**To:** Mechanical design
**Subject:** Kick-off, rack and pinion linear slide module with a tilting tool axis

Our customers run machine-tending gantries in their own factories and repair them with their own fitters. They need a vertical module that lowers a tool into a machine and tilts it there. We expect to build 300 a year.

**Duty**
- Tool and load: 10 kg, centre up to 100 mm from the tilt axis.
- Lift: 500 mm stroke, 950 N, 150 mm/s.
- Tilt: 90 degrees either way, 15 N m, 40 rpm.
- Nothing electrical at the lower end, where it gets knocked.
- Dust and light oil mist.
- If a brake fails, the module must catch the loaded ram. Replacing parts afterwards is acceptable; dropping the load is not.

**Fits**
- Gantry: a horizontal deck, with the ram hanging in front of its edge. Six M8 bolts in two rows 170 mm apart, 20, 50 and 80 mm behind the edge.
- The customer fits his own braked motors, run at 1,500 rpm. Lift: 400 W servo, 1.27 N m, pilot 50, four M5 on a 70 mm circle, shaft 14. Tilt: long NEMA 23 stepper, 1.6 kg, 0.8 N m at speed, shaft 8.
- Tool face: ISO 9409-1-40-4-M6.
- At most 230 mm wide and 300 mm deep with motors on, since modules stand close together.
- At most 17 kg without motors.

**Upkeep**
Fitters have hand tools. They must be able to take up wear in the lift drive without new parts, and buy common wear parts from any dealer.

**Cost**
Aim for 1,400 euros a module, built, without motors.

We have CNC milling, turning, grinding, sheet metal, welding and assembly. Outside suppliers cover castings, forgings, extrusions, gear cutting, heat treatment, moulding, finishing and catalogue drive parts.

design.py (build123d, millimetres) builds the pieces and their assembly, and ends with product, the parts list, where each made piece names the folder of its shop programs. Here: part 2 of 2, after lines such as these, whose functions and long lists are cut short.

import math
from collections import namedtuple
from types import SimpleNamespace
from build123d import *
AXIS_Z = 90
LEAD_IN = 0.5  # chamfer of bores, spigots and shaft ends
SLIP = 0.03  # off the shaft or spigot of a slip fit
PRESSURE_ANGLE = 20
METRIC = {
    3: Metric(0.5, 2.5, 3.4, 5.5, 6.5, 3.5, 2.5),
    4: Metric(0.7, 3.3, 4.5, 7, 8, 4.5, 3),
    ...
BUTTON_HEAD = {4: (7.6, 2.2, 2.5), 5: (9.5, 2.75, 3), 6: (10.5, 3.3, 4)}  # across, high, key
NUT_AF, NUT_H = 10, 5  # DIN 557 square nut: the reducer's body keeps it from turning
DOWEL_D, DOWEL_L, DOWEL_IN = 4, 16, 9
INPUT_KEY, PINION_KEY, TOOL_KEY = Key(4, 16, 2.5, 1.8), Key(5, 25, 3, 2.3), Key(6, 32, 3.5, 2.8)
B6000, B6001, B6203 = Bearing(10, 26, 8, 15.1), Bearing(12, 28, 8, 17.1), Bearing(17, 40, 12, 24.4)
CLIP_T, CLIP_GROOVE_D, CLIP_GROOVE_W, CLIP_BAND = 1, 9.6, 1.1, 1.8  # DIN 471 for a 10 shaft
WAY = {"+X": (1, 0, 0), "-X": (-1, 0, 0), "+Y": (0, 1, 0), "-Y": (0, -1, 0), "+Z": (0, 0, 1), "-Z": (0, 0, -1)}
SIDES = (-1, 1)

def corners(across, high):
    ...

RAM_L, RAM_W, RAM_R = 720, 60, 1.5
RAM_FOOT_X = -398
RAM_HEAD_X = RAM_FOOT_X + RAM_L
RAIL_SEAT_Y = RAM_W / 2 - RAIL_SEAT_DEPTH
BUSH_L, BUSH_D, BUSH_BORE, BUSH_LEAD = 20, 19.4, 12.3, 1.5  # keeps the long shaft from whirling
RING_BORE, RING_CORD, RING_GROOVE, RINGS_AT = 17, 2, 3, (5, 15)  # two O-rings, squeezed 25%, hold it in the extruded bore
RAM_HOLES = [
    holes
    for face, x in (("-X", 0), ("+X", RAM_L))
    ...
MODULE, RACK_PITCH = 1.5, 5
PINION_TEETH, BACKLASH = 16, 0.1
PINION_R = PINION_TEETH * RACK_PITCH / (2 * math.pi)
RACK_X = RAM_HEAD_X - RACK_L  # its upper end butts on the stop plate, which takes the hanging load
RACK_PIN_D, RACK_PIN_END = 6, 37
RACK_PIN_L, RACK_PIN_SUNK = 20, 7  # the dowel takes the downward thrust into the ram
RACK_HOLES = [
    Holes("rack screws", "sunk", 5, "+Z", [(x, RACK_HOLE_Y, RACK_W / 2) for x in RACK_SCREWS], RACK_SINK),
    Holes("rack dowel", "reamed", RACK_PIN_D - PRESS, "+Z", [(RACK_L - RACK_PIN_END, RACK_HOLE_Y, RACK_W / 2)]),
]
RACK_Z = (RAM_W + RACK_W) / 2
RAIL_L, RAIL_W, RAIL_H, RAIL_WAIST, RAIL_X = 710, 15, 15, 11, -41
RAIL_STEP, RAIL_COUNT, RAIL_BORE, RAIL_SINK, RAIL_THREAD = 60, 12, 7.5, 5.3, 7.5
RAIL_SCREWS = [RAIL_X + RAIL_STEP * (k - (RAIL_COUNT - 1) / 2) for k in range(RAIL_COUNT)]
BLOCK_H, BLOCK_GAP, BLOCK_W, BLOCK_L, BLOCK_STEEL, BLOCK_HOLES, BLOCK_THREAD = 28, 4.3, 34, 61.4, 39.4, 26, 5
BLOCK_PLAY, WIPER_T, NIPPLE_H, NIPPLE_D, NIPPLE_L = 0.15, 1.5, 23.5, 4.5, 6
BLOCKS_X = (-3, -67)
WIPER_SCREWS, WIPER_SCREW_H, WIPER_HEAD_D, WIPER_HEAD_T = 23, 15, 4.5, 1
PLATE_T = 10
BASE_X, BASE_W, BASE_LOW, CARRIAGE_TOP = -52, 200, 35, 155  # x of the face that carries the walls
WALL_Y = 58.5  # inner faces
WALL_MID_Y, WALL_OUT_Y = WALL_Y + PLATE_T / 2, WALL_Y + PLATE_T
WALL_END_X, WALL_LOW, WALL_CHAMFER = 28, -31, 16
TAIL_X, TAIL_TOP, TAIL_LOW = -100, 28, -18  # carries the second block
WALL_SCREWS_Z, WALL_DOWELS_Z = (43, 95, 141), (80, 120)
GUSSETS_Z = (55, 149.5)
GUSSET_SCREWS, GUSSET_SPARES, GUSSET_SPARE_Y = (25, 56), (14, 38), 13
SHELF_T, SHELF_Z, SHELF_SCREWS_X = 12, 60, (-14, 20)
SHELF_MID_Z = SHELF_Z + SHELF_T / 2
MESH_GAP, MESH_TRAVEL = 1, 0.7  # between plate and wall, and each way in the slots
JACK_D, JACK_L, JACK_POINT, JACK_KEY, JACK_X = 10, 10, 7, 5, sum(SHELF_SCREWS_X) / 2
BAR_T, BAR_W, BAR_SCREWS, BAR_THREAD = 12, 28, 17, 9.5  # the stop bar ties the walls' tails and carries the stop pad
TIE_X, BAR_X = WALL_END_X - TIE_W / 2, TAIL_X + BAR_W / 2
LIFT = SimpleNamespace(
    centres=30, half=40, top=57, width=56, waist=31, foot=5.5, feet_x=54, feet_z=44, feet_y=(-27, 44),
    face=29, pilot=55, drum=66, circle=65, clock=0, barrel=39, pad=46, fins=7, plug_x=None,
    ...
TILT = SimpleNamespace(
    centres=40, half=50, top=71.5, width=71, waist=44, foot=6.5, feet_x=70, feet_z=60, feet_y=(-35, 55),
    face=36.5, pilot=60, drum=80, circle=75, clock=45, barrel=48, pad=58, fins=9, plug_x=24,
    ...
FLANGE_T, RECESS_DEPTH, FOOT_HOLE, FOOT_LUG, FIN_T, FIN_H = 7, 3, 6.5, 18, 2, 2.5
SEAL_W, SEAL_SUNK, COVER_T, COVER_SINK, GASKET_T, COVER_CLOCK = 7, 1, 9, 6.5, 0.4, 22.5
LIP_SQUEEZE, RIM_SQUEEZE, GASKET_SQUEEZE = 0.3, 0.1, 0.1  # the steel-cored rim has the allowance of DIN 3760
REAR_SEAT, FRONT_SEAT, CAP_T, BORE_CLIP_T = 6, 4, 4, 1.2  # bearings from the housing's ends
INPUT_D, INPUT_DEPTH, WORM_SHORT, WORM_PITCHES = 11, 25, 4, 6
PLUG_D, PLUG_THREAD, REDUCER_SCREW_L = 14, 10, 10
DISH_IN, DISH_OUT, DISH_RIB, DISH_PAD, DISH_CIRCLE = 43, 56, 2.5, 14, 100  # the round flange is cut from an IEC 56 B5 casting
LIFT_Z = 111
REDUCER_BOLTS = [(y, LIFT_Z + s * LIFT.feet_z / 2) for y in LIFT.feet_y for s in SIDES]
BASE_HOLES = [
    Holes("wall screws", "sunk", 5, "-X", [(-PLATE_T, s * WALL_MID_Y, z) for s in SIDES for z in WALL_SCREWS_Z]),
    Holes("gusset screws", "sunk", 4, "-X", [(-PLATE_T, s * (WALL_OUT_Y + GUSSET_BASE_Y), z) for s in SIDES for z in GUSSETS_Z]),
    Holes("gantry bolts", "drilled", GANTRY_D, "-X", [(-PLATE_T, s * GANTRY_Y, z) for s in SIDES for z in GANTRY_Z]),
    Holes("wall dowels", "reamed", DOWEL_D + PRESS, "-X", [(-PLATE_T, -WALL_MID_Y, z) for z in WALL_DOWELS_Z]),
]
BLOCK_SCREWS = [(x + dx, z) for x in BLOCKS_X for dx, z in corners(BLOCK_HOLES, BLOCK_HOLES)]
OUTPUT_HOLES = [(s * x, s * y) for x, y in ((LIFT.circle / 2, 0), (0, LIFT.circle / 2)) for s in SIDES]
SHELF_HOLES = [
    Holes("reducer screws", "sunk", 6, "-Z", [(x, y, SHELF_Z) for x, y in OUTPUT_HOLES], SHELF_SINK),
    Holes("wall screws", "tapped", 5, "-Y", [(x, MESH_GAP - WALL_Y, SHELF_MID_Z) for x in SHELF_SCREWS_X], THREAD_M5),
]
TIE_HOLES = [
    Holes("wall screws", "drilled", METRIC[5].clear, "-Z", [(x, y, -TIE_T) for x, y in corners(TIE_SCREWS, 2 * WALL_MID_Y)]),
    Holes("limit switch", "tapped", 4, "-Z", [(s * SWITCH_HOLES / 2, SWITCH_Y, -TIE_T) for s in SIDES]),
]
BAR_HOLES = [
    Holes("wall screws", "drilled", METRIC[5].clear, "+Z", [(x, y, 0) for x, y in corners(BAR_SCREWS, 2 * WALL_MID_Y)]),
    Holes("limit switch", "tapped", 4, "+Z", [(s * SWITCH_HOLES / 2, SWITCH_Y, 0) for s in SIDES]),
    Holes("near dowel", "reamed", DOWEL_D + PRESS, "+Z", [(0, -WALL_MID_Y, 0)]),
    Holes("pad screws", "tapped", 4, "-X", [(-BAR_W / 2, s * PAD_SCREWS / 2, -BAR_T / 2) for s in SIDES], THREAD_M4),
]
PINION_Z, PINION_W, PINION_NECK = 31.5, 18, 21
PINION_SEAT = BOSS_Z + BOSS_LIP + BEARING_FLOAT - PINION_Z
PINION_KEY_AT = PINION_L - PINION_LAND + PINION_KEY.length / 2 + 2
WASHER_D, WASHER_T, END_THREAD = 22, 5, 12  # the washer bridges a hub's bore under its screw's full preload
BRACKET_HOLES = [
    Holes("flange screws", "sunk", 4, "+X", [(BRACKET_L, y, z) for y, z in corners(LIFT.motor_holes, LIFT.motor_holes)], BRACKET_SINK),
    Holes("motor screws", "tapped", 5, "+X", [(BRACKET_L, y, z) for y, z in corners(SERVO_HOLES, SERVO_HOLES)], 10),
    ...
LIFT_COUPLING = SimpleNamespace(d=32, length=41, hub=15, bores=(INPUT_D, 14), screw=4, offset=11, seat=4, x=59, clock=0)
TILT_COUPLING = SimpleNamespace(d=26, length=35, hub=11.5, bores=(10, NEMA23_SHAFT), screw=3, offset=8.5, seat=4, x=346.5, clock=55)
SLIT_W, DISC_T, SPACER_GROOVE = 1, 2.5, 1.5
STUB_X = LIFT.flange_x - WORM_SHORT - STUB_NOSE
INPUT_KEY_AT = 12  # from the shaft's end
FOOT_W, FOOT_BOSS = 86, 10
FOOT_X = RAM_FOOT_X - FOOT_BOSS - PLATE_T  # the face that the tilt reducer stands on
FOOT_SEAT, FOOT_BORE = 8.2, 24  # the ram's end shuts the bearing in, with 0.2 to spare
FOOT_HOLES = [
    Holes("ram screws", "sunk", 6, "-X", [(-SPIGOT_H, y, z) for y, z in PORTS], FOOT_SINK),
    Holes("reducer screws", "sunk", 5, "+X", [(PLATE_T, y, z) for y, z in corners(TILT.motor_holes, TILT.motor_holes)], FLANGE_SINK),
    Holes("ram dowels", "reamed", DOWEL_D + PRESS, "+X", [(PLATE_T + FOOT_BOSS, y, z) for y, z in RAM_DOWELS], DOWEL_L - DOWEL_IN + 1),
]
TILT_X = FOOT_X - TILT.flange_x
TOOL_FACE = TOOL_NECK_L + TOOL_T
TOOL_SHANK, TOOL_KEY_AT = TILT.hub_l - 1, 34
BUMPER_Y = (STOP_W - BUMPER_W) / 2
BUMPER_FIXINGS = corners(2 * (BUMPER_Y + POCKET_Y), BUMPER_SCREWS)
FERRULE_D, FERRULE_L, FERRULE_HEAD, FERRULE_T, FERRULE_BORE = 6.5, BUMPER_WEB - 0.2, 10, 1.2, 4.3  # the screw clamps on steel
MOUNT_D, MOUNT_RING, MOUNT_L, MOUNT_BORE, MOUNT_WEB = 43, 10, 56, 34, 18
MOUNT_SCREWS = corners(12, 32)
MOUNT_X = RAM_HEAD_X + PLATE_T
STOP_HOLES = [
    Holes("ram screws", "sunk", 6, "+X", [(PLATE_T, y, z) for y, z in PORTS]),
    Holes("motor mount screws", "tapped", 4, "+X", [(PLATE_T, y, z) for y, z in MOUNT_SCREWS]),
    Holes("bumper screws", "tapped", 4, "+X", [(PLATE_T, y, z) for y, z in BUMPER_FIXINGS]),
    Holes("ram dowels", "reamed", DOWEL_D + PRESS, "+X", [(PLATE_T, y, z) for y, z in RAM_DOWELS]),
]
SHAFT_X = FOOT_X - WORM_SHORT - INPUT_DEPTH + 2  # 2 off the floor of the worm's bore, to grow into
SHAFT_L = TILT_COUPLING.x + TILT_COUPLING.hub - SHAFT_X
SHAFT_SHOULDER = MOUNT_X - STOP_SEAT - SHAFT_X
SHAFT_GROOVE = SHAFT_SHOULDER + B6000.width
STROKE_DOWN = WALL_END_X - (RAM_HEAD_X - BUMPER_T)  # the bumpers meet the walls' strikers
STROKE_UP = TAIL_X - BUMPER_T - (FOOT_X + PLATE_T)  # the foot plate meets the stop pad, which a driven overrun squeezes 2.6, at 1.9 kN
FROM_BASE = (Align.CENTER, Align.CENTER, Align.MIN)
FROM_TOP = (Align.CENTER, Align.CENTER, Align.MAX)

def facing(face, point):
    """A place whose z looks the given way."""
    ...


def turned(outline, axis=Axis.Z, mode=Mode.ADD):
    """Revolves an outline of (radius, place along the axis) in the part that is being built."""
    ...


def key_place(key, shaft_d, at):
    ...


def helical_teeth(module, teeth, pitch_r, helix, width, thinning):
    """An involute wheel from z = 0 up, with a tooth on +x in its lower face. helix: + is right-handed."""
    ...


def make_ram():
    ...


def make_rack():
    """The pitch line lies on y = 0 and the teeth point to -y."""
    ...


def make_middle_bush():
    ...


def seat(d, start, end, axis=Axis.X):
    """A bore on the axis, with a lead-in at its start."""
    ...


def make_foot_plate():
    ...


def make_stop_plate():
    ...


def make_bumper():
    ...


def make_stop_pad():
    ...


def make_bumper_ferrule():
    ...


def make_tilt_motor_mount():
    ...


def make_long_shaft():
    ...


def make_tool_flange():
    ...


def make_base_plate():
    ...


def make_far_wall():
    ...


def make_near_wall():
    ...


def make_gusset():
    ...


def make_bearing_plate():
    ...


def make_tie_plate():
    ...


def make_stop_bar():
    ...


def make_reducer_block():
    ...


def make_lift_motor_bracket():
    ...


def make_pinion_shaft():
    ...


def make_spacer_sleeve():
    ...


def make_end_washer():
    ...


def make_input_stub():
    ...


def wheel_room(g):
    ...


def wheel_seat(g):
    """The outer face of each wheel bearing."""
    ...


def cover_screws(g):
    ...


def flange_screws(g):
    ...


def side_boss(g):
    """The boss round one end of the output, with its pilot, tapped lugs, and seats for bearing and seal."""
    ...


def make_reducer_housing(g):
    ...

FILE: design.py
def make_reducer_cover(g):
    with BuildPart() as cover:
        add(side_boss(g), rotation=(180, 0, 0))
        with Locations(*cover_screws(g)):
            Cylinder(4.5, g.face - COVER_SINK, align=FROM_TOP)
            Hole(METRIC[4].clear / 2)
            with Locations((0, 0, COVER_SINK - g.face)):
                Cylinder(METRIC[4].bore / 2, COVER_T, align=FROM_TOP, mode=Mode.SUBTRACT)
        with BuildSketch():
            Circle(g.circle)
            Circle(wheel_room(g) / 2, mode=Mode.SUBTRACT)
        extrude(amount=COVER_T - g.face, mode=Mode.SUBTRACT)
        split(bisect_by=Plane.XY.offset(g.wheel_bearing.width - wheel_seat(g)), keep=Keep.BOTTOM)
    return cover.part


def make_reducer_gasket(g):
    with BuildPart() as gasket:
        with BuildSketch(Plane.XY.offset(COVER_T - g.face)):
            Circle(g.drum / 2)
            with Locations(*cover_screws(g)):
                Circle(4.2)
                Circle(METRIC[4].clear / 2, mode=Mode.SUBTRACT)
            Circle(wheel_room(g) / 2, mode=Mode.SUBTRACT)
        extrude(amount=GASKET_T + GASKET_SQUEEZE)
    return gasket.part


def make_reducer_flange(g):
    """Along z from the housing's pad: round on the lift reducer, square on the tilt reducer."""
    length = g.flange_x - g.half
    with BuildPart() as flange:
        with BuildSketch():
            RectangleRounded(g.pad, g.pad, 6)
        extrude(amount=length - FLANGE_T)
        Cylinder(g.front.outside / 2, FRONT_SEAT, align=FROM_TOP)
        with BuildSketch(Plane.XY.offset(length)):
            Circle(g.flange_d / 2)
            if g is TILT:
                Rectangle(FOOT_W, FOOT_W, mode=Mode.INTERSECT)
        extrude(amount=-FLANGE_T)
        if g is LIFT:
            chamfer(flange.edges().filter_by(GeomType.CIRCLE).sort_by(SortBy.RADIUS)[-2:], LEAD_IN)
            with BuildSketch(Plane.XY.offset(length)):
                Circle(DISH_OUT)
                Circle(DISH_IN, mode=Mode.SUBTRACT)
                with PolarLocations(DISH_CIRCLE / 2, 4, 45):
                    Rectangle(DISH_OUT / 2, DISH_PAD, mode=Mode.SUBTRACT)
                with PolarLocations(DISH_CIRCLE / 2, 8, 22.5):
                    Rectangle(DISH_OUT / 2, DISH_RIB, mode=Mode.SUBTRACT)
                with PolarLocations(DISH_CIRCLE / 2, 4):
                    Circle(DISH_PAD / 2 + 0.5, mode=Mode.SUBTRACT)
            extrude(amount=-RECESS_DEPTH, mode=Mode.SUBTRACT)
            with PolarLocations(DISH_CIRCLE / 2, 4):
                Hole(FOOT_HOLE / 2)
        with Locations((0, 0, length)):
            Cylinder(g.recess / 2, RECESS_DEPTH, align=FROM_TOP, mode=Mode.SUBTRACT)
            with GridLocations(g.motor_holes, g.motor_holes, 2, 2):
                Hole(g.motor_thread / 2)
        turned([(0, -FRONT_SEAT), (g.front.outside / 2 - 2.5, -FRONT_SEAT), (g.input_seal / 2, 0), (g.input_seal / 2, length), (0, length)], mode=Mode.SUBTRACT)
        with Locations(*[(x, y, length) for x, y in flange_screws(g)]):
            CounterBoreHole(METRIC[4].clear / 2, METRIC[4].bore / 2, length - FRONT_SEAT)
    return flange.part


def worm_radius(g):
    return g.centres - g.module * g.teeth / 2


def make_reducer_worm(g):
    """Along z, right-handed, with the hollow keyed input at +z."""
    pitch, slope = math.pi * g.module, math.tan(math.radians(PRESSURE_ANGLE))
    tip, root, threaded = worm_radius(g) + g.module, worm_radius(g) - 1.25 * g.module, WORM_PITCHES * pitch
    rear, front, end = REAR_SEAT + g.rear.width - g.half, g.half - FRONT_SEAT - g.front.width, g.flange_x - WORM_SHORT

    def flank(r, start, side):
        half = pitch / 4 - BACKLASH - (r - worm_radius(g)) * slope
        return Vector(-r, 0).rotate(Axis.Z, 360 / g.starts * (start + side * half / pitch))

    with BuildSketch(Plane.XY.offset(-threaded / 2)) as section:
        with BuildLine():
            for start in range(g.starts):
                for side in SIDES:
                    Spline(*[flank(root + (tip - root) * k / 6, start, side) for k in range(7)])
                RadiusArc(flank(tip, start, -1), flank(tip, start, 1), -tip)
                RadiusArc(flank(root, start, 1), flank(root, start + 1, -1), -root)
        make_face()
    turn = Solid.extrude_linear_with_rotation(section.sketch.face(), (0, 0, -threaded / 2), (0, 0, pitch), 360 / g.starts)
    with BuildPart() as worm:
        with Locations(*[(0, 0, pitch * k) for k in range(WORM_PITCHES)]):
            add(turn)
        neck = root - 0.2
        turned([(0, rear - g.rear.width), (g.rear.bore / 2, rear - g.rear.width), (g.rear.bore / 2, rear), (g.rear.bore / 2 + 2, rear),
                (g.rear.bore / 2 + 2, rear + 2), (neck, rear + 7), (neck, -threaded / 2), (0, -threaded / 2)])
        turned([(0, threaded / 2), (neck, threaded / 2), (neck, front - 10), (g.front.bore / 2 + 2, front - 3), (g.front.bore / 2 + 2, front),
                (g.front.bore / 2, front), (g.front.bore / 2, end), (0, end)])
        seat(INPUT_D, end, end - INPUT_DEPTH, Axis.Z)
        with Locations((0, 0, end)):
            Box(INPUT_D / 2 + INPUT_KEY.hub_depth, INPUT_KEY.width, INPUT_DEPTH, align=(Align.MIN, Align.CENTER, Align.MAX), mode=Mode.SUBTRACT)
    return worm.part


def make_reducer_wheel(g):
    """The bronze rim, with a tooth gap toward the worm."""
    radius = g.module * g.teeth / 2
    lead = g.module * g.starts / (2 * worm_radius(g))
    clock = 90 + 180 / g.teeth - math.degrees(g.wheel_w / 2 * lead / radius)
    with BuildPart() as wheel:
        with Locations(Pos(0, 0, -g.wheel_w / 2) * Rot(0, 0, clock)):
            add(helical_teeth(g.module, g.teeth, radius, math.degrees(math.atan(lead)), g.wheel_w, BACKLASH))
        Hole(g.wheel_bearing.inner / 2 + 1)
    return wheel.part


def make_reducer_hub(g):
    with BuildPart() as hub:
        Cylinder(g.hub_d / 2, g.hub_l)
        Hole(g.bore / 2)
        chamfer(hub.edges().filter_by(GeomType.CIRCLE), LEAD_IN)
        shoulder, ring = wheel_seat(g) - g.wheel_bearing.width, g.wheel_bearing.inner / 2
        half = [(g.hub_d / 2, shoulder), (ring - 1, shoulder), (ring + 1, g.wheel_w / 2)]
        turned([*half, *[(r, -z) for r, z in reversed(half)]])
        Box(g.bore / 2 + g.key.hub_depth, g.key.width, g.hub_l, align=(Align.MIN, Align.CENTER, Align.CENTER), mode=Mode.SUBTRACT)
    return hub.part


def ball_size(b):
    """Radius of the ball circle, and of a ball."""
    return (b.bore + b.outside) / 4, 0.14 * (b.outside - b.bore)


def make_open_outer_ring(b):
    """The outer ring of an open bearing, with its balls."""
    circle, ball = ball_size(b)
    with BuildPart() as ring:
        Cylinder(b.outside / 2, b.width, align=FROM_BASE)
        Hole(2 * circle - b.inner / 2)
        with Locations((0, 0, b.width / 2)):
            with PolarLocations(circle, int(2 * circle / ball), 10):
                Sphere(ball, rotation=(0, 90, 0))
    return ring.part


def make_open_inner_ring(b):
    circle, ball = ball_size(b)
    with BuildPart() as ring:
        Cylinder(b.inner / 2, b.width, align=FROM_BASE)
        Hole(b.bore / 2)
        with Locations((0, 0, b.width / 2)):
            Torus(circle, ball + SLIP, mode=Mode.SUBTRACT)
    return ring.part


def make_lip_seal(bore, outside):
    """The air side lies on z = 0."""
    r, rim = bore / 2, outside / 2 + RIM_SQUEEZE
    with BuildPart() as seal:
        turned([(r + 0.8, 0), (rim - LEAD_IN, 0), (rim, LEAD_IN), (rim, SEAL_W), (rim - 1.5, SEAL_W), (rim - 1.5, 2),
                (r + 2, 2), (r + 2.4, SEAL_W - 0.5), (r + 1.4, SEAL_W - 0.5), (r - LIP_SQUEEZE, SEAL_W - 2), (r + 0.8, 2)])
    return seal.part


def make_reducer_cap(g):
    with BuildPart() as cap:
        Cylinder(g.rear.outside / 2, CAP_T, align=FROM_BASE)
        with Locations((0, 0, 1.5)):
            Cylinder(g.rear.outside / 2 - 1.5, CAP_T, align=FROM_BASE, mode=Mode.SUBTRACT)
    return cap.part


def make_bore_circlip(g):
    outer = g.rear.outside / 2 + 1
    with BuildPart() as clip:
        with BuildSketch():
            Circle(outer)
            with Locations((0, -0.6)):
                Circle(outer - 3, mode=Mode.SUBTRACT)
            with PolarLocations(outer - 3.2, 2, 250, 80):
                Circle(2.4)
                Circle(1.2, mode=Mode.SUBTRACT)
            Rectangle(5, outer, align=(Align.CENTER, Align.MAX), mode=Mode.SUBTRACT)
        extrude(amount=-BORE_CLIP_T)
    return clip.part


def make_oil_plug():
    with BuildPart() as plug:
        Cylinder(PLUG_D / 2, FIN_H + 1, align=FROM_BASE)
        chamfer(plug.edges().sort_by(Axis.Z)[-1], LEAD_IN)
        Cylinder(PLUG_THREAD / 2, 8, align=FROM_TOP)
        hex_socket(6, FIN_H + 1, 5)
    return plug.part


# ================================================================ other bought parts
def rail_section(play):
    w, waist = RAIL_W / 2 + play, RAIL_WAIST / 2 + play
    half = [(w, -play), (w, RAIL_H * 0.45), (waist, RAIL_H * 0.58), (waist, RAIL_H * 0.68), (w, RAIL_H * 0.8),
            (w, RAIL_H * 0.95 + play), (w - RAIL_H * 0.05, RAIL_H + play)]
    with BuildSketch(Plane.YZ) as section:
        Polygon(*half, *[(-y, z) for y, z in reversed(half)], align=None)
    return section.sketch


def make_rail():
    with BuildPart() as rail:
        extrude(rail_section(0), RAIL_L / 2, both=True)
        with Locations((0, 0, RAIL_H)):
            with GridLocations(RAIL_STEP, 1, RAIL_COUNT, 1):
                CounterBoreHole(METRIC[4].clear / 2, RAIL_BORE / 2, RAIL_SINK)
    return rail.part


def make_guide_block():
    high = BLOCK_H - BLOCK_GAP
    with BuildPart() as block:
        with Locations((0, 0, BLOCK_GAP)):
            Box(BLOCK_STEEL, BLOCK_W, high, align=FROM_BASE)
            chamfer(block.edges().filter_by(Axis.X), LEAD_IN)
            Box(BLOCK_L - 2 * WIPER_T, BLOCK_W - 1.2, high - 0.8, align=FROM_BASE)  # ball return caps
            Box(BLOCK_L, BLOCK_W - 2.4, high - 1.2, align=FROM_BASE)  # wipers
        extrude(rail_section(BLOCK_PLAY), BLOCK_L, both=True, mode=Mode.SUBTRACT)
        with Locations(facing("+X", (BLOCK_L / 2, 0, NIPPLE_H))):  # grease nipple
            Cylinder(NIPPLE_D / 2 + 0.5, 2, align=FROM_BASE)
            with Locations((0, 0, NIPPLE_L - NIPPLE_D / 2)):
                Sphere(NIPPLE_D / 2)
        with Locations(*[facing("+X", (0, s * WIPER_SCREWS / 2, WIPER_SCREW_H)) for s in SIDES]):  # heads of the wipers' screws
            Cylinder(WIPER_HEAD_D / 2, BLOCK_L + 2 * WIPER_HEAD_T)
        with Locations((0, 0, BLOCK_H)):
            with GridLocations(BLOCK_HOLES, BLOCK_HOLES, 2, 2):
                Hole(2, BLOCK_THREAD)
    return block.part


def clamp_screws(c):
    return [(x, c.offset, c.seat) for x in (c.hub / 2, c.length - c.hub / 2)]


def make_coupling(c):
    r, disc = c.d / 2, c.d / 2 - 1.5
    half = [(r - LEAD_IN, 0), (r, LEAD_IN), (r, c.hub), (disc - 2, c.hub), (disc - 2, c.hub + 1), (disc, c.hub + 1),
            (disc, c.hub + DISC_T - 1), (disc - 2, c.hub + DISC_T - 1), (disc - 2, c.hub + DISC_T), (r, c.hub + DISC_T),
            (r, (c.length - SPACER_GROOVE) / 2), (r - LEAD_IN, (c.length - SPACER_GROOVE) / 2)]
    first, second, middle = c.bores[0] / 2, c.bores[1] / 2, max(c.bores) / 2 + 1
    with BuildPart() as coupling:
        turned([(first, LEAD_IN), (first + LEAD_IN, 0), *half, *[(radius, c.length - x) for radius, x in reversed(half)],
                (second + LEAD_IN, c.length), (second, c.length - LEAD_IN), (second, c.length - c.hub), (middle, c.length - c.hub),
                (middle, c.hub), (first, c.hub)], Axis.X)
        with Locations(*[(x, 0, 0) for x, _, _ in clamp_screws(c)]):
            Box(c.hub, r, SLIT_W, align=(Align.CENTER, Align.MIN, Align.CENTER), mode=Mode.SUBTRACT)
        with Locations(*clamp_screws(c)):
            Cylinder(METRIC[c.screw].head / 2 + 0.2, r, align=FROM_BASE, mode=Mode.SUBTRACT)
            Cylinder(METRIC[c.screw].clear / 2, c.seat, align=FROM_TOP, mode=Mode.SUBTRACT)
            Cylinder(c.screw / 2, c.d, align=FROM_TOP, mode=Mode.SUBTRACT)
    return coupling.part


def make_inner_ring(b):
    with BuildPart() as ring:
        Cylinder(b.inner / 2, b.width, align=FROM_BASE)
        Hole(b.bore / 2)
    return ring.part


def make_outer_ring(b):
    """The outer ring of a sealed bearing, with its seals."""
    with BuildPart() as ring:
        Cylinder(b.outside / 2, b.width, align=FROM_BASE)
        Hole(b.inner / 2 + 0.05)
        with Locations((0, 0, 0), (0, 0, b.width)):
            Cylinder((b.outside + b.bore - b.inner) / 2, 0.6, mode=Mode.SUBTRACT)
    return ring.part


def make_bush_ring():
    with BuildPart() as ring:
        Torus((RING_BORE + RING_CORD) / 2, RING_CORD / 2)
    return ring.part


def make_shaft_circlip():
    inner = CLIP_GROOVE_D / 2
    with BuildPart() as clip:
        with BuildSketch():
            with Locations((0, 0.2 * CLIP_BAND)):
                Circle(inner + 0.8 * CLIP_BAND)
            with PolarLocations(inner + 1.7, 2, 245, 100):
                Circle(1.6)
                Circle(0.75, mode=Mode.SUBTRACT)
            Circle(inner, mode=Mode.SUBTRACT)
            Rectangle(2.4, 2 * inner, align=(Align.CENTER, Align.MAX), mode=Mode.SUBTRACT)
        extrude(amount=CLIP_T)
    return clip.part


def make_key(key):
    with BuildPart() as part:
        with BuildSketch():
            SlotOverall(key.length, key.width)
        extrude(amount=key.width)
        chamfer(part.edges().filter_by(Axis.Z, reverse=True), 0.2)
    return part.part


def make_dowel(d, length):
    with BuildPart() as dowel:
        Cylinder(d / 2, length, align=FROM_BASE)
        chamfer(dowel.edges().filter_by(GeomType.CIRCLE), 0.4)
    return dowel.part


def hex_socket(across, top, depth):
    with BuildSketch(Plane.XY.offset(top)) as socket:
        RegularPolygon(across / 2, 6, major_radius=False)
    extrude(socket.sketch, -depth, mode=Mode.SUBTRACT)


def make_cap_screw(d, length):
    with BuildPart() as screw:
        Cylinder(METRIC[d].head / 2, d, align=FROM_BASE)
        Cylinder(d / 2, length, align=FROM_TOP)
        ends = screw.edges().filter_by(GeomType.CIRCLE).sort_by(Axis.Z)
        chamfer([ends[0], ends[-1]], d / 10)
        hex_socket(METRIC[d].key, d, 0.55 * d)
    return screw.part


def make_button_screw(d, length):
    across, high, key = BUTTON_HEAD[d]
    with BuildPart() as screw:
        with BuildSketch(Plane.XZ):
            with BuildLine():
                Polyline((0.65 * key, high), (0, high), (0, -length), (0.4 * d, -length), (d / 2, d / 10 - length), (d / 2, 0), (across / 2, 0), (across / 2, 0.15 * high))
                RadiusArc((0.65 * key, high), (across / 2, 0.15 * high), 0.6 * across)
            make_face()
        revolve(axis=Axis.Z)
        hex_socket(key, high, 0.6 * high)
    return screw.part


def make_jack_screw():
    with BuildPart() as screw:
        Cylinder(JACK_D / 2, JACK_L, align=FROM_TOP)
        chamfer(screw.edges().sort_by(Axis.Z)[0], (JACK_D - JACK_POINT) / 2)
        hex_socket(JACK_KEY, 0, 0.4 * JACK_D)
    return screw.part


def make_nut():
    with BuildPart() as nut:
        Box(NUT_AF, NUT_AF, NUT_H, align=FROM_BASE)
        chamfer(nut.edges().group_by(Axis.Z)[-1], LEAD_IN)
        Hole(3)
    return nut.part


# ================================================================ assembly
def screws_in(place, holes):
    """Where the cap screws of a sunk pattern stand."""
    return [place * facing(holes.face, point) * Pos(0, 0, -(holes.depth or METRIC[holes.size].sink)) for point in holes.points]


def reducer(g, place):
    """The parts of a worm reducer, each where it stands."""
    def on_worm(x, face="+X"):
        return place * facing(face, (x, g.centres, 0))

    both = [place, place * Rot(180, 0, 0)]
    seats = [side * Pos(0, 0, -wheel_seat(g)) for side in both]
    rear, front = on_worm(REAR_SEAT - g.half), on_worm(g.half - FRONT_SEAT, "-X")
    outer, inner = make_open_outer_ring(g.wheel_bearing), make_open_inner_ring(g.wheel_bearing)
    seal, screw = make_lip_seal(g.hub_d, g.seal), make_cap_screw(4, REDUCER_SCREW_L)
    return SimpleNamespace(
        housing=place * make_reducer_housing(g), cover=place * make_reducer_cover(g), gasket=place * make_reducer_gasket(g),
        flange=on_worm(g.half) * make_reducer_flange(g), worm=on_worm(0) * make_reducer_worm(g),
        wheel=place * make_reducer_wheel(g), hub=place * make_reducer_hub(g),
        wheel_bearings=[at * outer for at in seats], wheel_races=[at * inner for at in seats],
        rear_bearing=rear * make_open_outer_ring(g.rear), rear_race=rear * make_open_inner_ring(g.rear),
        front_bearing=front * make_open_outer_ring(g.front), front_race=front * make_open_inner_ring(g.front),
        seals=[side * Pos(0, 0, SEAL_SUNK - g.hub_l / 2) * seal for side in both],
        input_seal=on_worm(g.half + SEAL_W, "-X") * make_lip_seal(g.front.bore, g.input_seal),
        cap=on_worm(LEAD_IN - g.half) * make_reducer_cap(g), circlip=rear * make_bore_circlip(g),
        screws=[place * at * facing("-Z", (0, 0, COVER_SINK - g.face)) * screw for at in cover_screws(g)]
        + [on_worm(g.half + FRONT_SEAT) * Pos(x, y) * screw for x, y in flange_screws(g)],
    )


def copies(name, first, last=None):
    """Names of copies: 1 to first, or first to last."""
    return [f"{name}-{k}" for k in (range(first, last + 1) if last else range(1, first + 1))]


def tapped(d, start, end):
    return {"male": False, "d": d, "pitch": METRIC[d].pitch, "from": list(start), "to": list(end)}


if __name__ == "__main__":
    axis = Pos(0, 0, AXIS_Z)
    at_base, at_rack = axis * Pos(BASE_X, 0, 0), axis * Pos(RACK_X, PINION_R, RACK_Z)
    at_foot, at_stop, at_mount = (axis * Pos(x, 0, 0) for x in (FOOT_X, RAM_HEAD_X, MOUNT_X))
    at_bracket = axis * Pos(LIFT.flange_x, LIFT.centres, LIFT_Z)
    at_lift, at_tilt = axis * Pos(0, 0, LIFT_Z), axis * Pos(TILT_X, 0, -TILT.centres) * Rot(90, 0, 0)
    at_pinion, at_tool = axis * Pos(0, 0, PINION_Z), at_tilt * facing("-Z", (0, 0, -TILT.hub_l / 2))
    at_stub, at_shaft = axis * facing("+X", (STUB_X, LIFT.centres, LIFT_Z)), axis * facing("+X", (SHAFT_X, 0, 0)) * Rot(0, 0, 90)
    at_lift_coupling = axis * Pos(LIFT_COUPLING.x, LIFT.centres, LIFT_Z) * Rot(LIFT_COUPLING.clock, 0, 0)
    at_tilt_coupling = axis * Pos(TILT_COUPLING.x, 0, 0) * Rot(TILT_COUPLING.clock, 0, 0)
    at_washers = [at_lift * Pos(0, 0, LIFT.hub_l / 2), at_tilt * Pos(0, 0, TILT.hub_l / 2)]
    at_tie, at_bar, at_pad = axis * Pos(TIE_X, 0, WALL_LOW), axis * Pos(BAR_X, 0, WALL_LOW), axis * Pos(TAIL_X, 0, WALL_LOW - BAR_T / 2)
    at_bumpers = [at_stop * Pos(0, s * BUMPER_Y, 0) * Rot(90 - 90 * s, 0, 0) for s in SIDES]
    at_foot_bearing, at_head_bearing = axis * facing("+X", (RAM_FOOT_X - FOOT_SEAT, 0, 0)), at_shaft * Pos(0, 0, SHAFT_SHOULDER)
    at_bush = axis * facing("+X", (RAM_FOOT_X + (RAM_L - BUSH_L) / 2, 0, 0))
    at_ferrules = [at_stop * facing("-X", (0, y, z)) for y, z in BUMPER_FIXINGS] + [at_bar * facing("-X", point) for point in BAR_HOLES[-1].points]
    out = {-1: "-Y", 1: "+Y"}
    flanks = [axis * facing(out[s], (0, s * RAIL_SEAT_Y, 0)) for s in SIDES]

    lift, tilt = reducer(LIFT, at_lift), reducer(TILT, at_tilt)
    gusset, bumper, ferrule, end_washer, bush_ring = make_gusset(), make_bumper(), make_bumper_ferrule(), make_end_washer(), make_bush_ring()
    rail, guide_block, dowel, nut, input_key = make_rail(), make_guide_block(), make_dowel(DOWEL_D, DOWEL_L), make_nut(), make_key(INPUT_KEY)
    m3x10, m4x10, m4x12, m4x16, m4x40 = make_cap_screw(3, 10), *(make_cap_screw(4, length) for length in (10, 12, 16, 40))
    m5x12, m5x16, m5x20 = (make_cap_screw(5, length) for length in (12, 16, 20))
    m6x20, m6x30 = make_cap_screw(6, 20), make_cap_screw(6, 30)
    button_m4x12, button_m4x20, button_m6x16 = make_button_screw(4, 12), make_button_screw(4, 20), make_button_screw(6, 16)
    button_m5x16, button_m5x20 = make_button_screw(5, 16), make_button_screw(5, 20)

    assembly = Compound(children=[
        at_base * make_base_plate(),  # Base plate-1
        axis * Pos(0, -WALL_Y, 0) * make_near_wall(),  # Near wall-1
        axis * Pos(0, WALL_Y, 0) * make_far_wall(),  # Far wall-1
        *[at_base * Pos(0, s * WALL_OUT_Y, z) * Rot(90 - 90 * s, 0, 0) * gusset for s in SIDES for z in GUSSETS_Z],  # Gusset
        axis * make_bearing_plate(),  # Bearing plate-1
        at_tie * make_tie_plate(),  # Tie plate-1
        at_bar * make_stop_bar(),  # Stop bar-1
        at_pad * make_stop_pad(),  # Stop pad-1
        at_base * make_reducer_block(),  # Reducer block-1
        at_bracket * make_lift_motor_bracket(),  # Lift motor bracket-1
        *[flank * Pos(x, 0, 0) * Rot(0, 0, turn) * guide_block for flank in flanks for x, turn in zip(BLOCKS_X, (0, 180))],  # Guide block
        *[flank * Pos(x, z, WALL_OUT_Y - RAIL_SEAT_Y - METRIC[4].sink) * m4x12 for flank in flanks for x, z in BLOCK_SCREWS],  # Block screw
        *[at * m5x16 for at in screws_in(at_base, BASE_HOLES[0])],  # Base screw
        *[axis * facing("-Y", (x, METRIC[5].sink - WALL_OUT_Y, SHELF_MID_Z)) * m5x16 for x in SHELF_SCREWS_X],  # Wall screw
        axis * facing("-Y", (JACK_X, MESH_GAP - WALL_Y - JACK_L, SHELF_MID_Z)) * make_jack_screw(),  # Jack screw-1
        *[at * m6x20 for at in screws_in(axis, SHELF_HOLES[0])],  # Bearing plate screw
        *[at * m4x16 for at in screws_in(at_base, BASE_HOLES[1])],  # Gusset foot screw
        *[at_base * facing(out[-s], (x, s * WALL_Y, z)) * button_m4x20 for s in SIDES for z in GUSSETS_Z for x in GUSSET_SCREWS],  # Gusset screw
        *[at_tie * facing("-Z", point) * button_m5x16 for point in TIE_HOLES[0].points],  # Tie screw
        *[at_bar * facing("-Z", (x, y, -BAR_T)) * button_m5x20 for x, y, _ in BAR_HOLES[0].points],  # Bar screw
        *[at_bar * facing("-Z", (0, s * WALL_MID_Y, DOWEL_IN)) * dowel for s in SIDES],  # Bar dowel
        *[at_base * facing("-X", (DOWEL_IN, -WALL_MID_Y, z)) * dowel for z in WALL_DOWELS_Z],  # Wall dowel
        *[at_base * facing("-X", (METRIC[6].sink - PLATE_T, y, z)) * m6x30 for y, z in REDUCER_BOLTS],  # Reducer bolt
        *[axis * facing("+X", (LIFT.foot - LIFT.half, y, z)) * nut for y, z in REDUCER_BOLTS],  # Reducer nut
        *[at * m4x40 for at in screws_in(at_bracket, BRACKET_HOLES[0])],  # Bracket screw

        lift.housing,  # Lift reducer housing-1
        lift.cover,  # Lift reducer cover-1
        lift.gasket,  # Lift reducer gasket-1
        lift.flange,  # Lift reducer flange-1
        lift.worm,  # Lift reducer worm-1
        lift.wheel,  # Lift reducer wheel-1
        lift.hub,  # Lift reducer hub-1
        *lift.wheel_bearings,  # Lift reducer output bearing
        *lift.wheel_races,  # Lift reducer output race
        lift.rear_bearing,  # Lift reducer rear bearing-1
        lift.rear_race,  # Lift reducer rear race-1
        lift.front_bearing,  # Lift reducer front bearing-1
        lift.front_race,  # Lift reducer front race-1
        *lift.seals,  # Lift reducer output seal
        lift.input_seal,  # Lift reducer input seal-1
        lift.cap,  # Lift reducer cap-1
        lift.circlip,  # Lift reducer circlip-1
        *lift.screws,  # Lift reducer screw

        at_pinion * make_pinion_shaft(),  # Pinion shaft-1
        at_pinion * key_place(PINION_KEY, LIFT.bore, PINION_KEY_AT) * make_key(PINION_KEY),  # Pinion key-1
        at_pinion * Pos(0, 0, PINION_SEAT) * make_outer_ring(B6203),  # Pinion bearing outer ring-1
        at_pinion * Pos(0, 0, PINION_SEAT) * make_inner_ring(B6203),  # Pinion bearing inner ring-1
        at_pinion * Pos(0, 0, PINION_SEAT + B6203.width) * make_spacer_sleeve(),  # Spacer sleeve-1
        *[at * end_washer for at in at_washers],  # End washer
        *[at * Pos(0, 0, WASHER_T) * button_m6x16 for at in at_washers],  # End screw
        at_stub * make_input_stub(),  # Input stub-1
        *[at * key_place(INPUT_KEY, INPUT_D, INPUT_KEY_AT) * input_key for at in (at_stub, at_shaft)],  # Input key
        at_lift_coupling * make_coupling(LIFT_COUPLING),  # Lift coupling-1
        *[at_lift_coupling * Pos(point) * m4x10 for point in clamp_screws(LIFT_COUPLING)],  # Lift clamp screw

        axis * Pos(RAM_FOOT_X, 0, 0) * make_ram(),  # Ram-1
        at_rack * make_rack(),  # Rack-1
        at_rack * Pos(RACK_HOLES[1].points[0]) * Pos(0, 0, -RACK_PIN_SUNK - RACK_PIN_L) * make_dowel(RACK_PIN_D, RACK_PIN_L),  # Rack dowel-1
        *[at * m5x20 for at in screws_in(at_rack, RACK_HOLES[0])],  # Rack screw
        *[flank * Pos(RAIL_X, 0, 0) * rail for flank in flanks],  # Rail
        *[flank * Pos(x, 0, RAIL_H - RAIL_SINK) * m4x16 for flank in flanks for x in RAIL_SCREWS],  # Rail screw
        *[axis * Pos(RAM_FOOT_X, 0, 0) * facing(h.face, p) * Pos(0, 0, -DOWEL_IN) * dowel for h in RAM_HOLES[1::2] for p in h.points],  # Ram dowel
        at_bush * make_middle_bush(),  # Middle bush-1
        *[at_bush * Pos(0, 0, z) * bush_ring for z in RINGS_AT],  # Bush ring
        at_foot * make_foot_plate(),  # Foot plate-1
        *[at * m6x30 for at in screws_in(at_foot, FOOT_HOLES[0])],  # Foot screw
        *[at * m5x12 for at in screws_in(at_foot, FOOT_HOLES[1])],  # Flange screw
        at_stop * make_stop_plate(),  # Stop plate-1
        *[at * m6x20 for at in screws_in(at_stop, STOP_HOLES[0])],  # Head screw
        *[at * bumper for at in at_bumpers],  # Bumper
        *[at * ferrule for at in at_ferrules],  # Bumper ferrule
        *[at * Pos(0, 0, FERRULE_L + FERRULE_T) * button_m4x12 for at in at_ferrules],  # Bumper screw
        at_mount * make_tilt_motor_mount(),  # Tilt motor mount-1
        *[at_mount * facing("+X", (MOUNT_RING, y, z)) * m4x16 for y, z in MOUNT_SCREWS],  # Mount screw

        at_shaft * make_long_shaft(),  # Long shaft-1
        at_foot_bearing * make_outer_ring(B6001),  # Foot bearing outer ring-1
        at_foot_bearing * make_inner_ring(B6001),  # Foot bearing inner ring-1
        at_head_bearing * make_outer_ring(B6000),  # Head bearing outer ring-1
        at_head_bearing * make_inner_ring(B6000),  # Head bearing inner ring-1
        at_shaft * Pos(0, 0, SHAFT_GROOVE) * make_shaft_circlip(),  # Shaft circlip-1
        at_tilt_coupling * make_coupling(TILT_COUPLING),  # Tilt coupling-1
        *[at_tilt_coupling * Pos(point) * m3x10 for point in clamp_screws(TILT_COUPLING)],  # Tilt clamp screw

        tilt.housing,  # Tilt reducer housing-1
        tilt.cover,  # Tilt reducer cover-1
        tilt.gasket,  # Tilt reducer gasket-1
        tilt.flange,  # Tilt reducer flange-1
        tilt.worm,  # Tilt reducer worm-1
        tilt.wheel,  # Tilt reducer wheel-1
        tilt.hub,  # Tilt reducer hub-1
        *tilt.wheel_bearings,  # Tilt reducer output bearing
        *tilt.wheel_races,  # Tilt reducer output race
        tilt.rear_bearing,  # Tilt reducer rear bearing-1
        tilt.rear_race,  # Tilt reducer rear race-1
        tilt.front_bearing,  # Tilt reducer front bearing-1
        tilt.front_race,  # Tilt reducer front race-1
        *tilt.seals,  # Tilt reducer output seal
        tilt.input_seal,  # Tilt reducer input seal-1
        tilt.cap,  # Tilt reducer cap-1
        tilt.circlip,  # Tilt reducer circlip-1
        *tilt.screws,  # Tilt reducer screw
        at_tilt * facing("+Y", (TILT.plug_x, TILT.top - FIN_H - 0.5, 0)) * make_oil_plug(),  # Tilt reducer oil plug-1
        at_tool * make_tool_flange(),  # Tool flange-1
        at_tool * key_place(TOOL_KEY, TILT.bore, -TOOL_KEY_AT) * make_key(TOOL_KEY),  # Tool key-1
    ])

    LIFT_UNIT = "worm gearbox reducer NMRV030, 10:1, 18 N m, hollow output 14, round flange 120"
    TILT_UNIT = "worm gearbox reducer NMRV040, 30:1, 45 N m, hollow output 18, square flange 86"
    GUIDE_UNIT = f"profile rail and carriage 15, standard, {RAIL_L} long, 11.4 kN"
    BLACK = "#1b1b1d anodised aluminium"

    # part: material, finish, copies, grams in the 030 and in the 040, and what it turns with
    REDUCER_PARTS = {
        "housing": ("aluminium A380", "aluminium", 1, 400, 780, "case"),
        "cover": ("aluminium A380", "aluminium", 1, 35, 100, "case"),
        "gasket": ("rubber NBR", "#8a5a1e rubber", 1, 1, 1, "case"),
        "flange": ("aluminium A380", "aluminium", 1, 170, 150, "case"),
        "worm": ("case-hardening steel 16MnCr5", "ground steel", 1, 95, 240, "input"),
        "wheel": ("phosphor bronze", "bronze", 1, 65, 210, "output"),
        "hub": ("cast iron", "ground steel", 1, 235, 390, "output"),
        "output bearing": ("bearing steel", "ground steel", 2, 42, 78, "case"),
        "output race": ("bearing steel", "ground steel", 2, 18, 38, "output"),
        "rear bearing": ("bearing steel", "ground steel", 1, 27, 46, "case"),
        "rear race": ("bearing steel", "ground steel", 1, 10, 19, "input"),
        "front bearing": ("bearing steel", "ground steel", 1, 25, 53, "case"),
        "front race": ("bearing steel", "ground steel", 1, 12, 27, "input"),
        "output seal": ("rubber NBR", None, 2, 14, 8, "case"),
        "input seal": ("rubber NBR", "black rubber", 1, 5, 7, "case"),
        "cap": ("rubber NBR", "black rubber", 1, 5, 8, "case"),
        "circlip": ("spring steel", "blackened steel", 1, 3, 4, "case"),
        "screw": ("bolt steel 23MnB4", "zinc steel", 8, 2, 2, "case"),
    }

    def made(folder, material="aluminium 6061-T6", finish=BLACK):
        return {"folder": folder, "material": material, "finish": finish}

    def reducer_pieces(name, unit, g, seal_finish):
        pieces = {
            f"{name} reducer {part}": {"bought": unit, "material": material, "finish": finish or seal_finish, "grams": small if g is LIFT else large}
            for part, (material, finish, _, small, large, _) in REDUCER_PARTS.items()
        }
        face = g.flange_x - g.half
        pieces[f"{name} reducer flange"]["threads"] = [
            tapped(g.motor_thread, (x, y, face), (x, y, face - FLANGE_T)) for x, y in corners(g.motor_holes, g.motor_holes)
        ]
        if g is LIFT:
            pieces["Lift reducer cover"]["threads"] = [tapped(6, (x, y, -g.face), (x, y, COVER_T - g.face)) for x, y in OUTPUT_HOLES]
        return pieces

    def reducer_copies(name, *roles):
        return [copy for part, row in REDUCER_PARTS.items() if row[5] in roles for copy in copies(f"{name} reducer {part}", row[2])]

    def coupling_piece(c, finish, grams):
        return {
            "bought": f"double disc clamp coupling {c.d} x {c.length}, bores {c.bores[0]} and {c.bores[1]}",
            "material": "aluminium 7075-T6", "finish": finish, "grams": grams,
            "threads": [tapped(c.screw, (x, y, -SLIT_W / 2), (x, y, -c.d / 4 - 1)) for x, y, _ in clamp_screws(c)],
        }

    def key_piece(key, grams):
        return {"bought": f"parallel key DIN6885 A {key.width} x {key.width} x {key.length}, steel C45", "material": "steel C45", "finish": "bright steel", "grams": grams}

    def put(names, face, travel):
        return {"put": [names] if isinstance(names, str) else names, "from": list(WAY[face]), "travel": travel}

    def wall_group(name, k, outward, inward, *more):
        return {"group": name.lower(), "steps": [
            {"put": [f"{name}-1"]},
            *more,
            put(f"Bar dowel-{k + 1}", "-Z", 20),
            put(copies("Gusset", 2 * k + 1, 2 * k + 2), outward, 20),
            put(copies("Gusset screw", 4 * k + 1, 4 * k + 4), inward, 30),
            put(copies("Guide block", 2 * k + 1, 2 * k + 2), inward, 30),  # on their keepers, which the rail pushes out
            put(copies("Block screw", 8 * k + 1, 8 * k + 8), outward, 30),
        ]}

    tool_point = [TILT_X, TILT.hub_l / 2 + TOOL_FACE, AXIS_Z - TILT.centres]
    product = {
        "name": "Rack and pinion linear slide module with tilting tool axis",
        "yearly": 300,
        "pieces": {
            "Base plate": made("base_plate"),
            "Near wall": made("near_wall"),
            "Far wall": made("far_wall"),
            "Gusset": made("gusset"),
            "Bearing plate": made("bearing_plate"),
            "Tie plate": made("tie_plate"),
            "Stop bar": made("stop_bar"),
            "Reducer block": made("reducer_block"),
            "Lift motor bracket": made("lift_motor_bracket"),
            "Foot plate": made("foot_plate"),
            "Stop plate": made("stop_plate"),
            "Tilt motor mount": made("tilt_motor_mount"),
            "Ram": made("ram", "aluminium 6063-T6", "anodised aluminium"),
            "Rack": made("rack", "steel C45", "#6e6e73 steel"),
            "Pinion shaft": made("pinion_shaft", "alloy steel 42CrMo4", "blackened steel"),
            "Spacer sleeve": made("spacer_sleeve", "stainless steel 303", "stainless steel"),
            "End washer": made("end_washer", "stainless steel 303", "stainless steel"),
            "Input stub": made("input_stub", "steel C45", "blackened steel"),
            "Long shaft": made("long_shaft", "steel C45", "ground steel"),
            "Tool flange": made("tool_flange", "steel C45", "blackened steel"),
            "Middle bush": made("middle_bush", "acetal (POM)", "white plastic"),
            "Bumper": made("bumper", "TPU", "#c9c56e plastic"),  # cast urethane of 90 Shore A
            "Stop pad": made("stop_pad", "TPU", "#c9c56e plastic"),  # the same urethane
            "Bumper ferrule": made("bumper_ferrule", "stainless steel 303", "stainless steel"),
            **reducer_pieces("Lift", LIFT_UNIT, LIFT, "#3a3a3c rubber"),
            **reducer_pieces("Tilt", TILT_UNIT, TILT, "#8a6238 rubber"),
            "Tilt reducer oil plug": {"bought": TILT_UNIT, "material": "mild steel", "finish": "zinc steel", "grams": 8},
            "Rail": {"bought": GUIDE_UNIT, "material": "bearing steel", "finish": "ground steel", "grams": 1030},
            "Guide block": {"bought": GUIDE_UNIT, "material": "bearing steel", "finish": "ground steel", "grams": 180,
                            "threads": [tapped(4, (x, y, BLOCK_H), (x, y, BLOCK_H - BLOCK_THREAD)) for x, y in corners(BLOCK_HOLES, BLOCK_HOLES)]},
            "Lift coupling": coupling_piece(LIFT_COUPLING, BLACK, 70),
            "Tilt coupling": coupling_piece(TILT_COUPLING, "aluminium", 40),
            "Pinion bearing outer ring": {"bought": "BEARING 6203"},
            "Pinion bearing inner ring": {"bought": "BEARING 6203"},
            "Foot bearing outer ring": {"bought": "BEARING 6001"},
            "Foot bearing inner ring": {"bought": "BEARING 6001"},
            "Head bearing outer ring": {"bought": "BEARING 6000"},
            "Head bearing inner ring": {"bought": "BEARING 6000"},
            "Shaft circlip": {"bought": "shaft circlip DIN 471 10 x 1, groove 9.6 x 1.1", "material": "spring steel", "finish": "blackened spring steel", "grams": 0.4, "flexible": True},
            "Pinion key": key_piece(PINION_KEY, 4.7),
            "Input key": key_piece(INPUT_KEY, 1.9),
            "Tool key": key_piece(TOOL_KEY, 8.6),
            "Bar dowel": {"bought": "ISO2338 4x16"},
            "Wall dowel": {"bought": "ISO2338 4x16"},
            "Ram dowel": {"bought": "ISO2338 4x16"},
            "Rack dowel": {"bought": "ISO2338 6x20"},
            "Bush ring": {"bought": "ORING 17x2"},
            "Block screw": {"bought": "ISO4762 M4x12", "finish": "zinc steel"},
            "Base screw": {"bought": "ISO4762 M5x16", "finish": "zinc steel"},
            "Wall screw": {"bought": "ISO4762 M5x16", "finish": "zinc steel"},
            "Gusset foot screw": {"bought": "ISO4762 M4x16", "finish": "zinc steel"},
            "Gusset screw": {"bought": "ISO7380 M4x20", "finish": "zinc steel"},
            "Tie screw": {"bought": "ISO7380 M5x16"},
            "Bar screw": {"bought": "ISO7380 M5x20"},
            "Jack screw": {"bought": "ISO4026 M10x10", "finish": "blackened steel"},
            "Bearing plate screw": {"bought": "ISO4762 M6x20"},
            "Reducer bolt": {"bought": "ISO4762 M6x30", "finish": "zinc steel"},
            "Reducer nut": {"bought": "square nut DIN 557 M6, steel", "material": "mild steel", "finish": "zinc steel", "grams": 3,
                            "threads": [tapped(6, (0, 0, 0), (0, 0, NUT_H))]},
            "Bracket screw": {"bought": "ISO4762 M4x40", "finish": "zinc steel"},
            "End screw": {"bought": "ISO7380 M6x16", "finish": "zinc steel"},
            "Lift clamp screw": {"bought": "ISO4762 M4x10", "finish": "blackened steel"},
            "Tilt clamp screw": {"bought": "ISO4762 M3x10", "finish": "blackened steel"},
            "Rack screw": {"bought": "ISO4762 M5x20", "finish": "zinc steel"},
            "Rail screw": {"bought": "ISO4762 M4x16", "finish": "zinc steel"},
            "Foot screw": {"bought": "ISO4762 M6x30"},
            "Flange screw": {"bought": "ISO4762 M5x12", "finish": "blackened steel"},
            "Head screw": {"bought": "ISO4762 M6x20"},
            "Bumper screw": {"bought": "ISO7380 M4x12", "finish": "zinc steel"},
            "Mount screw": {"bought": "ISO4762 M4x16", "finish": "blackened steel"},
        },
        "bodies": {
            "carriage": ["Base plate-1"],
            "ram": [
                "Ram-1", "Rack-1", "Middle bush-1", "Foot plate-1", "Stop plate-1", "Tilt motor mount-1",
                "Foot bearing outer ring-1", "Head bearing outer ring-1", "Tilt reducer oil plug-1", *reducer_copies("Tilt", "case"),
                *copies("Rail", 2), *copies("Rail screw", 2 * RAIL_COUNT),
                *copies("Rack screw", 6), *copies("Ram dowel", 4), *copies("Foot screw", 4), *copies("Flange screw", 4),
                *copies("Head screw", 4), *copies("Bumper", 2), *copies("Bumper ferrule", 4), *copies("Bumper screw", 4), *copies("Mount screw", 4),
                "Rack dowel-1", *copies("Bush ring", 2),
            ],
            "pinion": ["Pinion shaft-1", "Pinion key-1", "Pinion bearing inner ring-1", "Spacer sleeve-1", "End washer-1", "End screw-1", *reducer_copies("Lift", "output")],
            "lift input": ["Input stub-1", "Input key-1", "Lift coupling-1", *copies("Lift clamp screw", 2), *reducer_copies("Lift", "input")],
            "tilt input": [
                "Long shaft-1", "Input key-2", "Foot bearing inner ring-1", "Head bearing inner ring-1", "Shaft circlip-1",
                "Tilt coupling-1", *copies("Tilt clamp screw", 2), *reducer_copies("Tilt", "input"),
            ],
            "tool": ["Tool flange-1", "Tool key-1", "End washer-2", "End screw-2", *reducer_copies("Tilt", "output")],
        },
        # Every screw goes in with medium thread locker; it is not listed as a join
        "joins": [
            *[[pin, "Near wall-1", "press"] for pin in (*copies("Wall dowel", 2), "Bar dowel-1")],
            ["Bar dowel-2", "Far wall-1", "press"],
            *[[pin, "Ram-1", "press"] for pin in copies("Ram dowel", 4)],
            ["Rack dowel-1", "Rack-1", "press"],
            *[[ring, "Ram-1", "press"] for ring in copies("Bush ring", 2)],  # the friction of squeezed rubber
            ["Pinion bearing inner ring-1", "Pinion shaft-1", "press"],
            ["Head bearing inner ring-1", "Long shaft-1", "press"],
            ["Foot bearing outer ring-1", "Foot plate-1", "press"],
            ["Lift coupling-1", "Input stub-1", "clamp"],
            ["Tilt coupling-1", "Long shaft-1", "clamp"],
        ],
        "joints": [
            {"name": "lift", "type": "slide", "on": "carriage", "moves": "ram", "at": [0, 0, AXIS_Z], "axis": [1, 0, 0], "range": [STROKE_DOWN, STROKE_UP]},
            {"name": "tilt", "type": "hinge", "on": "ram", "moves": "tool", "at": [TILT_X, 0, AXIS_Z - TILT.centres], "axis": [0, -1, 0]},
            {"name": "pinion", "type": "hinge", "on": "carriage", "moves": "pinion", "at": [0, 0, AXIS_Z + LIFT_Z], "axis": [0, 0, 1]},
            {"name": "lift input", "type": "hinge", "on": "carriage", "moves": "lift input", "at": [0, LIFT.centres, AXIS_Z + LIFT_Z], "axis": [1, 0, 0]},
            {"name": "tilt input", "type": "hinge", "on": "ram", "moves": "tilt input", "at": [MOUNT_X, 0, AXIS_Z], "axis": [1, 0, 0]},
        ],
        "stops": [
            {"joint": "lift", "at": STROKE_DOWN, "between": ["Bumper-1", "Near wall-1"]},
            {"joint": "lift", "at": STROKE_UP, "between": ["Foot plate-1", "Stop pad-1"]},
        ],
        "couples": [
            {"follows": "pinion", "drive": "lift", "ratio": -360 / (PINION_TEETH * RACK_PITCH), "between": ["Pinion shaft-1", "Rack-1"]},
            {"follows": "lift input", "drive": "pinion", "ratio": LIFT.teeth / LIFT.starts, "between": ["Lift reducer worm-1", "Lift reducer wheel-1"], "unit": True},
            {"follows": "tilt input", "drive": "tilt", "ratio": TILT.teeth / TILT.starts, "between": ["Tilt reducer worm-1", "Tilt reducer wheel-1"], "unit": True},
        ],
        # Sold bare: the buyer's braked motors, with their cables and switches, go on the two motor faces; so no drives are listed.
        # Lift: 1.27 N m at 1,500 rpm gives 800 N and 200 mm/s, against 212 N of ram, tilt motor and payload. The 10:1 worm runs back,
        # so the upright ram needs a brake of 0.8 N m, three times its pull; with no motor fitted it must rest on the bumpers.
        # The buyer's driver limits the lift motor to 2.2 N m, which is the reducer's 18 N m.
        # Tilt: 0.8 N m at 1,500 rpm, from a NEMA 23 stepper of 3 N m, gives 15 N m and 50 rpm, against 10 N m of payload at 100 mm.
        "tools": [{"on": "Tool flange-1", "at": tool_point, "payload_kg": 10}],
        "order": [
            {"put": ["Ram-1"]},
            {"group": "bush", "steps": [{"put": ["Middle bush-1"]}, put("Bush ring-1", "-X", 10), put("Bush ring-2", "+X", 10)]},
            put("@bush", "+X", RAM_L / 2 + BUSH_L),
            put(copies("Ram dowel", 1, 2), "-X", 20),
            put(copies("Ram dowel", 3, 4), "+X", 20),
            put("Rail-1", "-Y", 30),
            put(copies("Rail screw", RAIL_COUNT), "-Y", 30),
            put("Rail-2", "+Y", 30),
            put(copies("Rail screw", RAIL_COUNT + 1, 2 * RAIL_COUNT), "+Y", 30),
            {"group": "rack", "steps": [{"put": ["Rack-1"]}, put("Rack dowel-1", "+Z", 40)]},
            put("@rack", "+Z", 30),
            put(copies("Rack screw", 6), "+Z", 30),
            wall_group("Near wall", 0, "-Y", "+Y", put(copies("Wall dowel", 2), "-X", 20)),
            wall_group("Far wall", 1, "+Y", "-Y"),
            {"group": "pinion", "steps": [
                {"put": ["Pinion shaft-1"]},
                put(["Pinion bearing outer ring-1", "Pinion bearing inner ring-1"], "+Z", 100),
                put("Spacer sleeve-1", "+Z", 90),
                put("Pinion key-1", "+X", 30),
            ]},
            {"group": "drive head", "steps": [  # built with the base plate lying flat, so that the nuts rest on the reducer's feet
                {"put": ["Base plate-1"]},
                put("Reducer block-1", "+X", 30),
                put(reducer_copies("Lift", "case", "input", "output"), "+X", 30),
                put(copies("Reducer nut", 4)[::2], "-Z", 60),
                put(copies("Reducer nut", 4)[1::2], "+Z", 60),
                put(copies("Reducer bolt", 4), "-X", 45),  # snug only, until the mesh is set
                put("@pinion", "-Z", 120),
                put("End washer-1", "+Z", 40),
                put("End screw-1", "+Z", 50),
                put("Bearing plate-1", "-Z", 60),
                put(copies("Bearing plate screw", 4), "-Z", 60),
            ]},
            put("@far wall", "+X", 440),
            {"put": ["@drive head"], "path": [[0, -5, 0], [0, 0, 140]]},  # lowered beside the rack, then slid into mesh
            put("@near wall", "+X", 440),  # rolls along its rail onto the base plate
            put([*copies("Base screw", 6), *copies("Gusset foot screw", 4)], "-X", 30),
            {"group": "stop bar", "steps": [
                {"put": ["Stop bar-1"]},
                put("Stop pad-1", "-X", 20),
                put(copies("Bumper ferrule", 5, 6), "-X", 20),
                put(copies("Bumper screw", 5, 6), "-X", 30),
            ]},
            put("@stop bar", "-Z", 20),
            put("Tie plate-1", "-Z", 20),
            put([*copies("Bar screw", 4), *copies("Tie screw", 4)], "-Z", 30),
            put("Jack screw-1", "-Y", 50),  # sets the backlash
            put(copies("Wall screw", 2), "-Y", 60),  # then the reducer's bolts are tightened
            {"group": "input stub", "steps": [{"put": ["Input stub-1"]}, put("Input key-1", "+Y", 10)]},
            put("@input stub", "+X", 40),
            {"group": "lift coupling", "steps": [{"put": ["Lift coupling-1"]}, put(copies("Lift clamp screw", 2), "+Z", 25)]},
            put("Lift motor bracket-1", "+X", 60),
            put(copies("Bracket screw", 4), "+X", 70),
            put("@lift coupling", "+X", 60),  # both clamp screws are tightened through the window
            {"group": "foot", "steps": [{"put": ["Foot plate-1"]}, put(["Foot bearing outer ring-1", "Foot bearing inner ring-1"], "+X", 20)]},
            put("@foot", "-X", 30),
            put(copies("Foot screw", 4), "-X", 45),
            {"group": "head", "steps": [
                {"put": ["Stop plate-1"]},
                put(copies("Bumper", 2), "-X", 20),
                put(copies("Bumper ferrule", 4), "-X", 20),
                put(copies("Bumper screw", 4), "-X", 30),
            ]},
            put("@head", "+X", 60),
            put(copies("Head screw", 4), "+X", 60),
            {"group": "long shaft", "steps": [
                {"put": ["Long shaft-1"]},
                put(["Head bearing outer ring-1", "Head bearing inner ring-1"], "+X", 40),
                put("Shaft circlip-1", "+X", 30),
            ]},
            put("@long shaft", "+X", SHAFT_L),
            put("Tilt motor mount-1", "+X", 40),
            {"put": copies("Mount screw", 1, 2), "path": [[20, 0, 0], [0, 0, -30]]},
            {"put": copies("Mount screw", 3, 4), "path": [[20, 0, 0], [0, 0, 30]]},
            put("Input key-2", "+Z", 45),
            put([*reducer_copies("Tilt", "case", "input", "output"), "Tilt reducer oil plug-1"], "-X", 40),
            {"put": copies("Flange screw", 1, 2), "path": [[25, 0, 0], [0, 0, -30]]},
            {"put": copies("Flange screw", 3, 4), "path": [[25, 0, 0], [0, 0, 30]]},
            put("Tilt coupling-1", "+X", 50),
            {"put": copies("Tilt clamp screw", 2), "from": list(Vector(0, 0, 1).rotate(Axis.X, TILT_COUPLING.clock)), "travel": 40},
            {"group": "tool flange", "steps": [{"put": ["Tool flange-1"]}, put("Tool key-1", "+X", 25)]},
            put("@tool flange", "+Y", 90),
            put("End washer-2", "-Y", 20),
            put("End screw-2", "-Y", 25),
        ],
        "show": [
            {"move": {"lift": -260}, "seconds": 1.4},
            {"move": {"tilt": 90}, "seconds": 0.7},
            {"move": {"lift": 270}, "seconds": 2},
            {"move": {"tilt": -90}, "seconds": 1},
            {"move": {"lift": 0, "tilt": 0}, "seconds": 1.4},
        ],
        "stands": False,
        "mounted": ["Base plate-1"],
        "part_of": "gantry robot",
        "carries": [{"on": ["Tool flange-1"], "newtons": 100, "way": [-1, 0, 0]}],  # in service the ram hangs foot down
        "spec": {
            "grams": 15400,
            "loads": [{"joint": "tilt", "newton_metres": 15}, {"joint": "lift", "newtons": 950}],
            "mates": [["Tilt motor mount-1", "NEMA 23"], ["Lift motor bracket-1", "PCD 70"], ["Tool flange-1", "PCD 40"]],
        },
    }
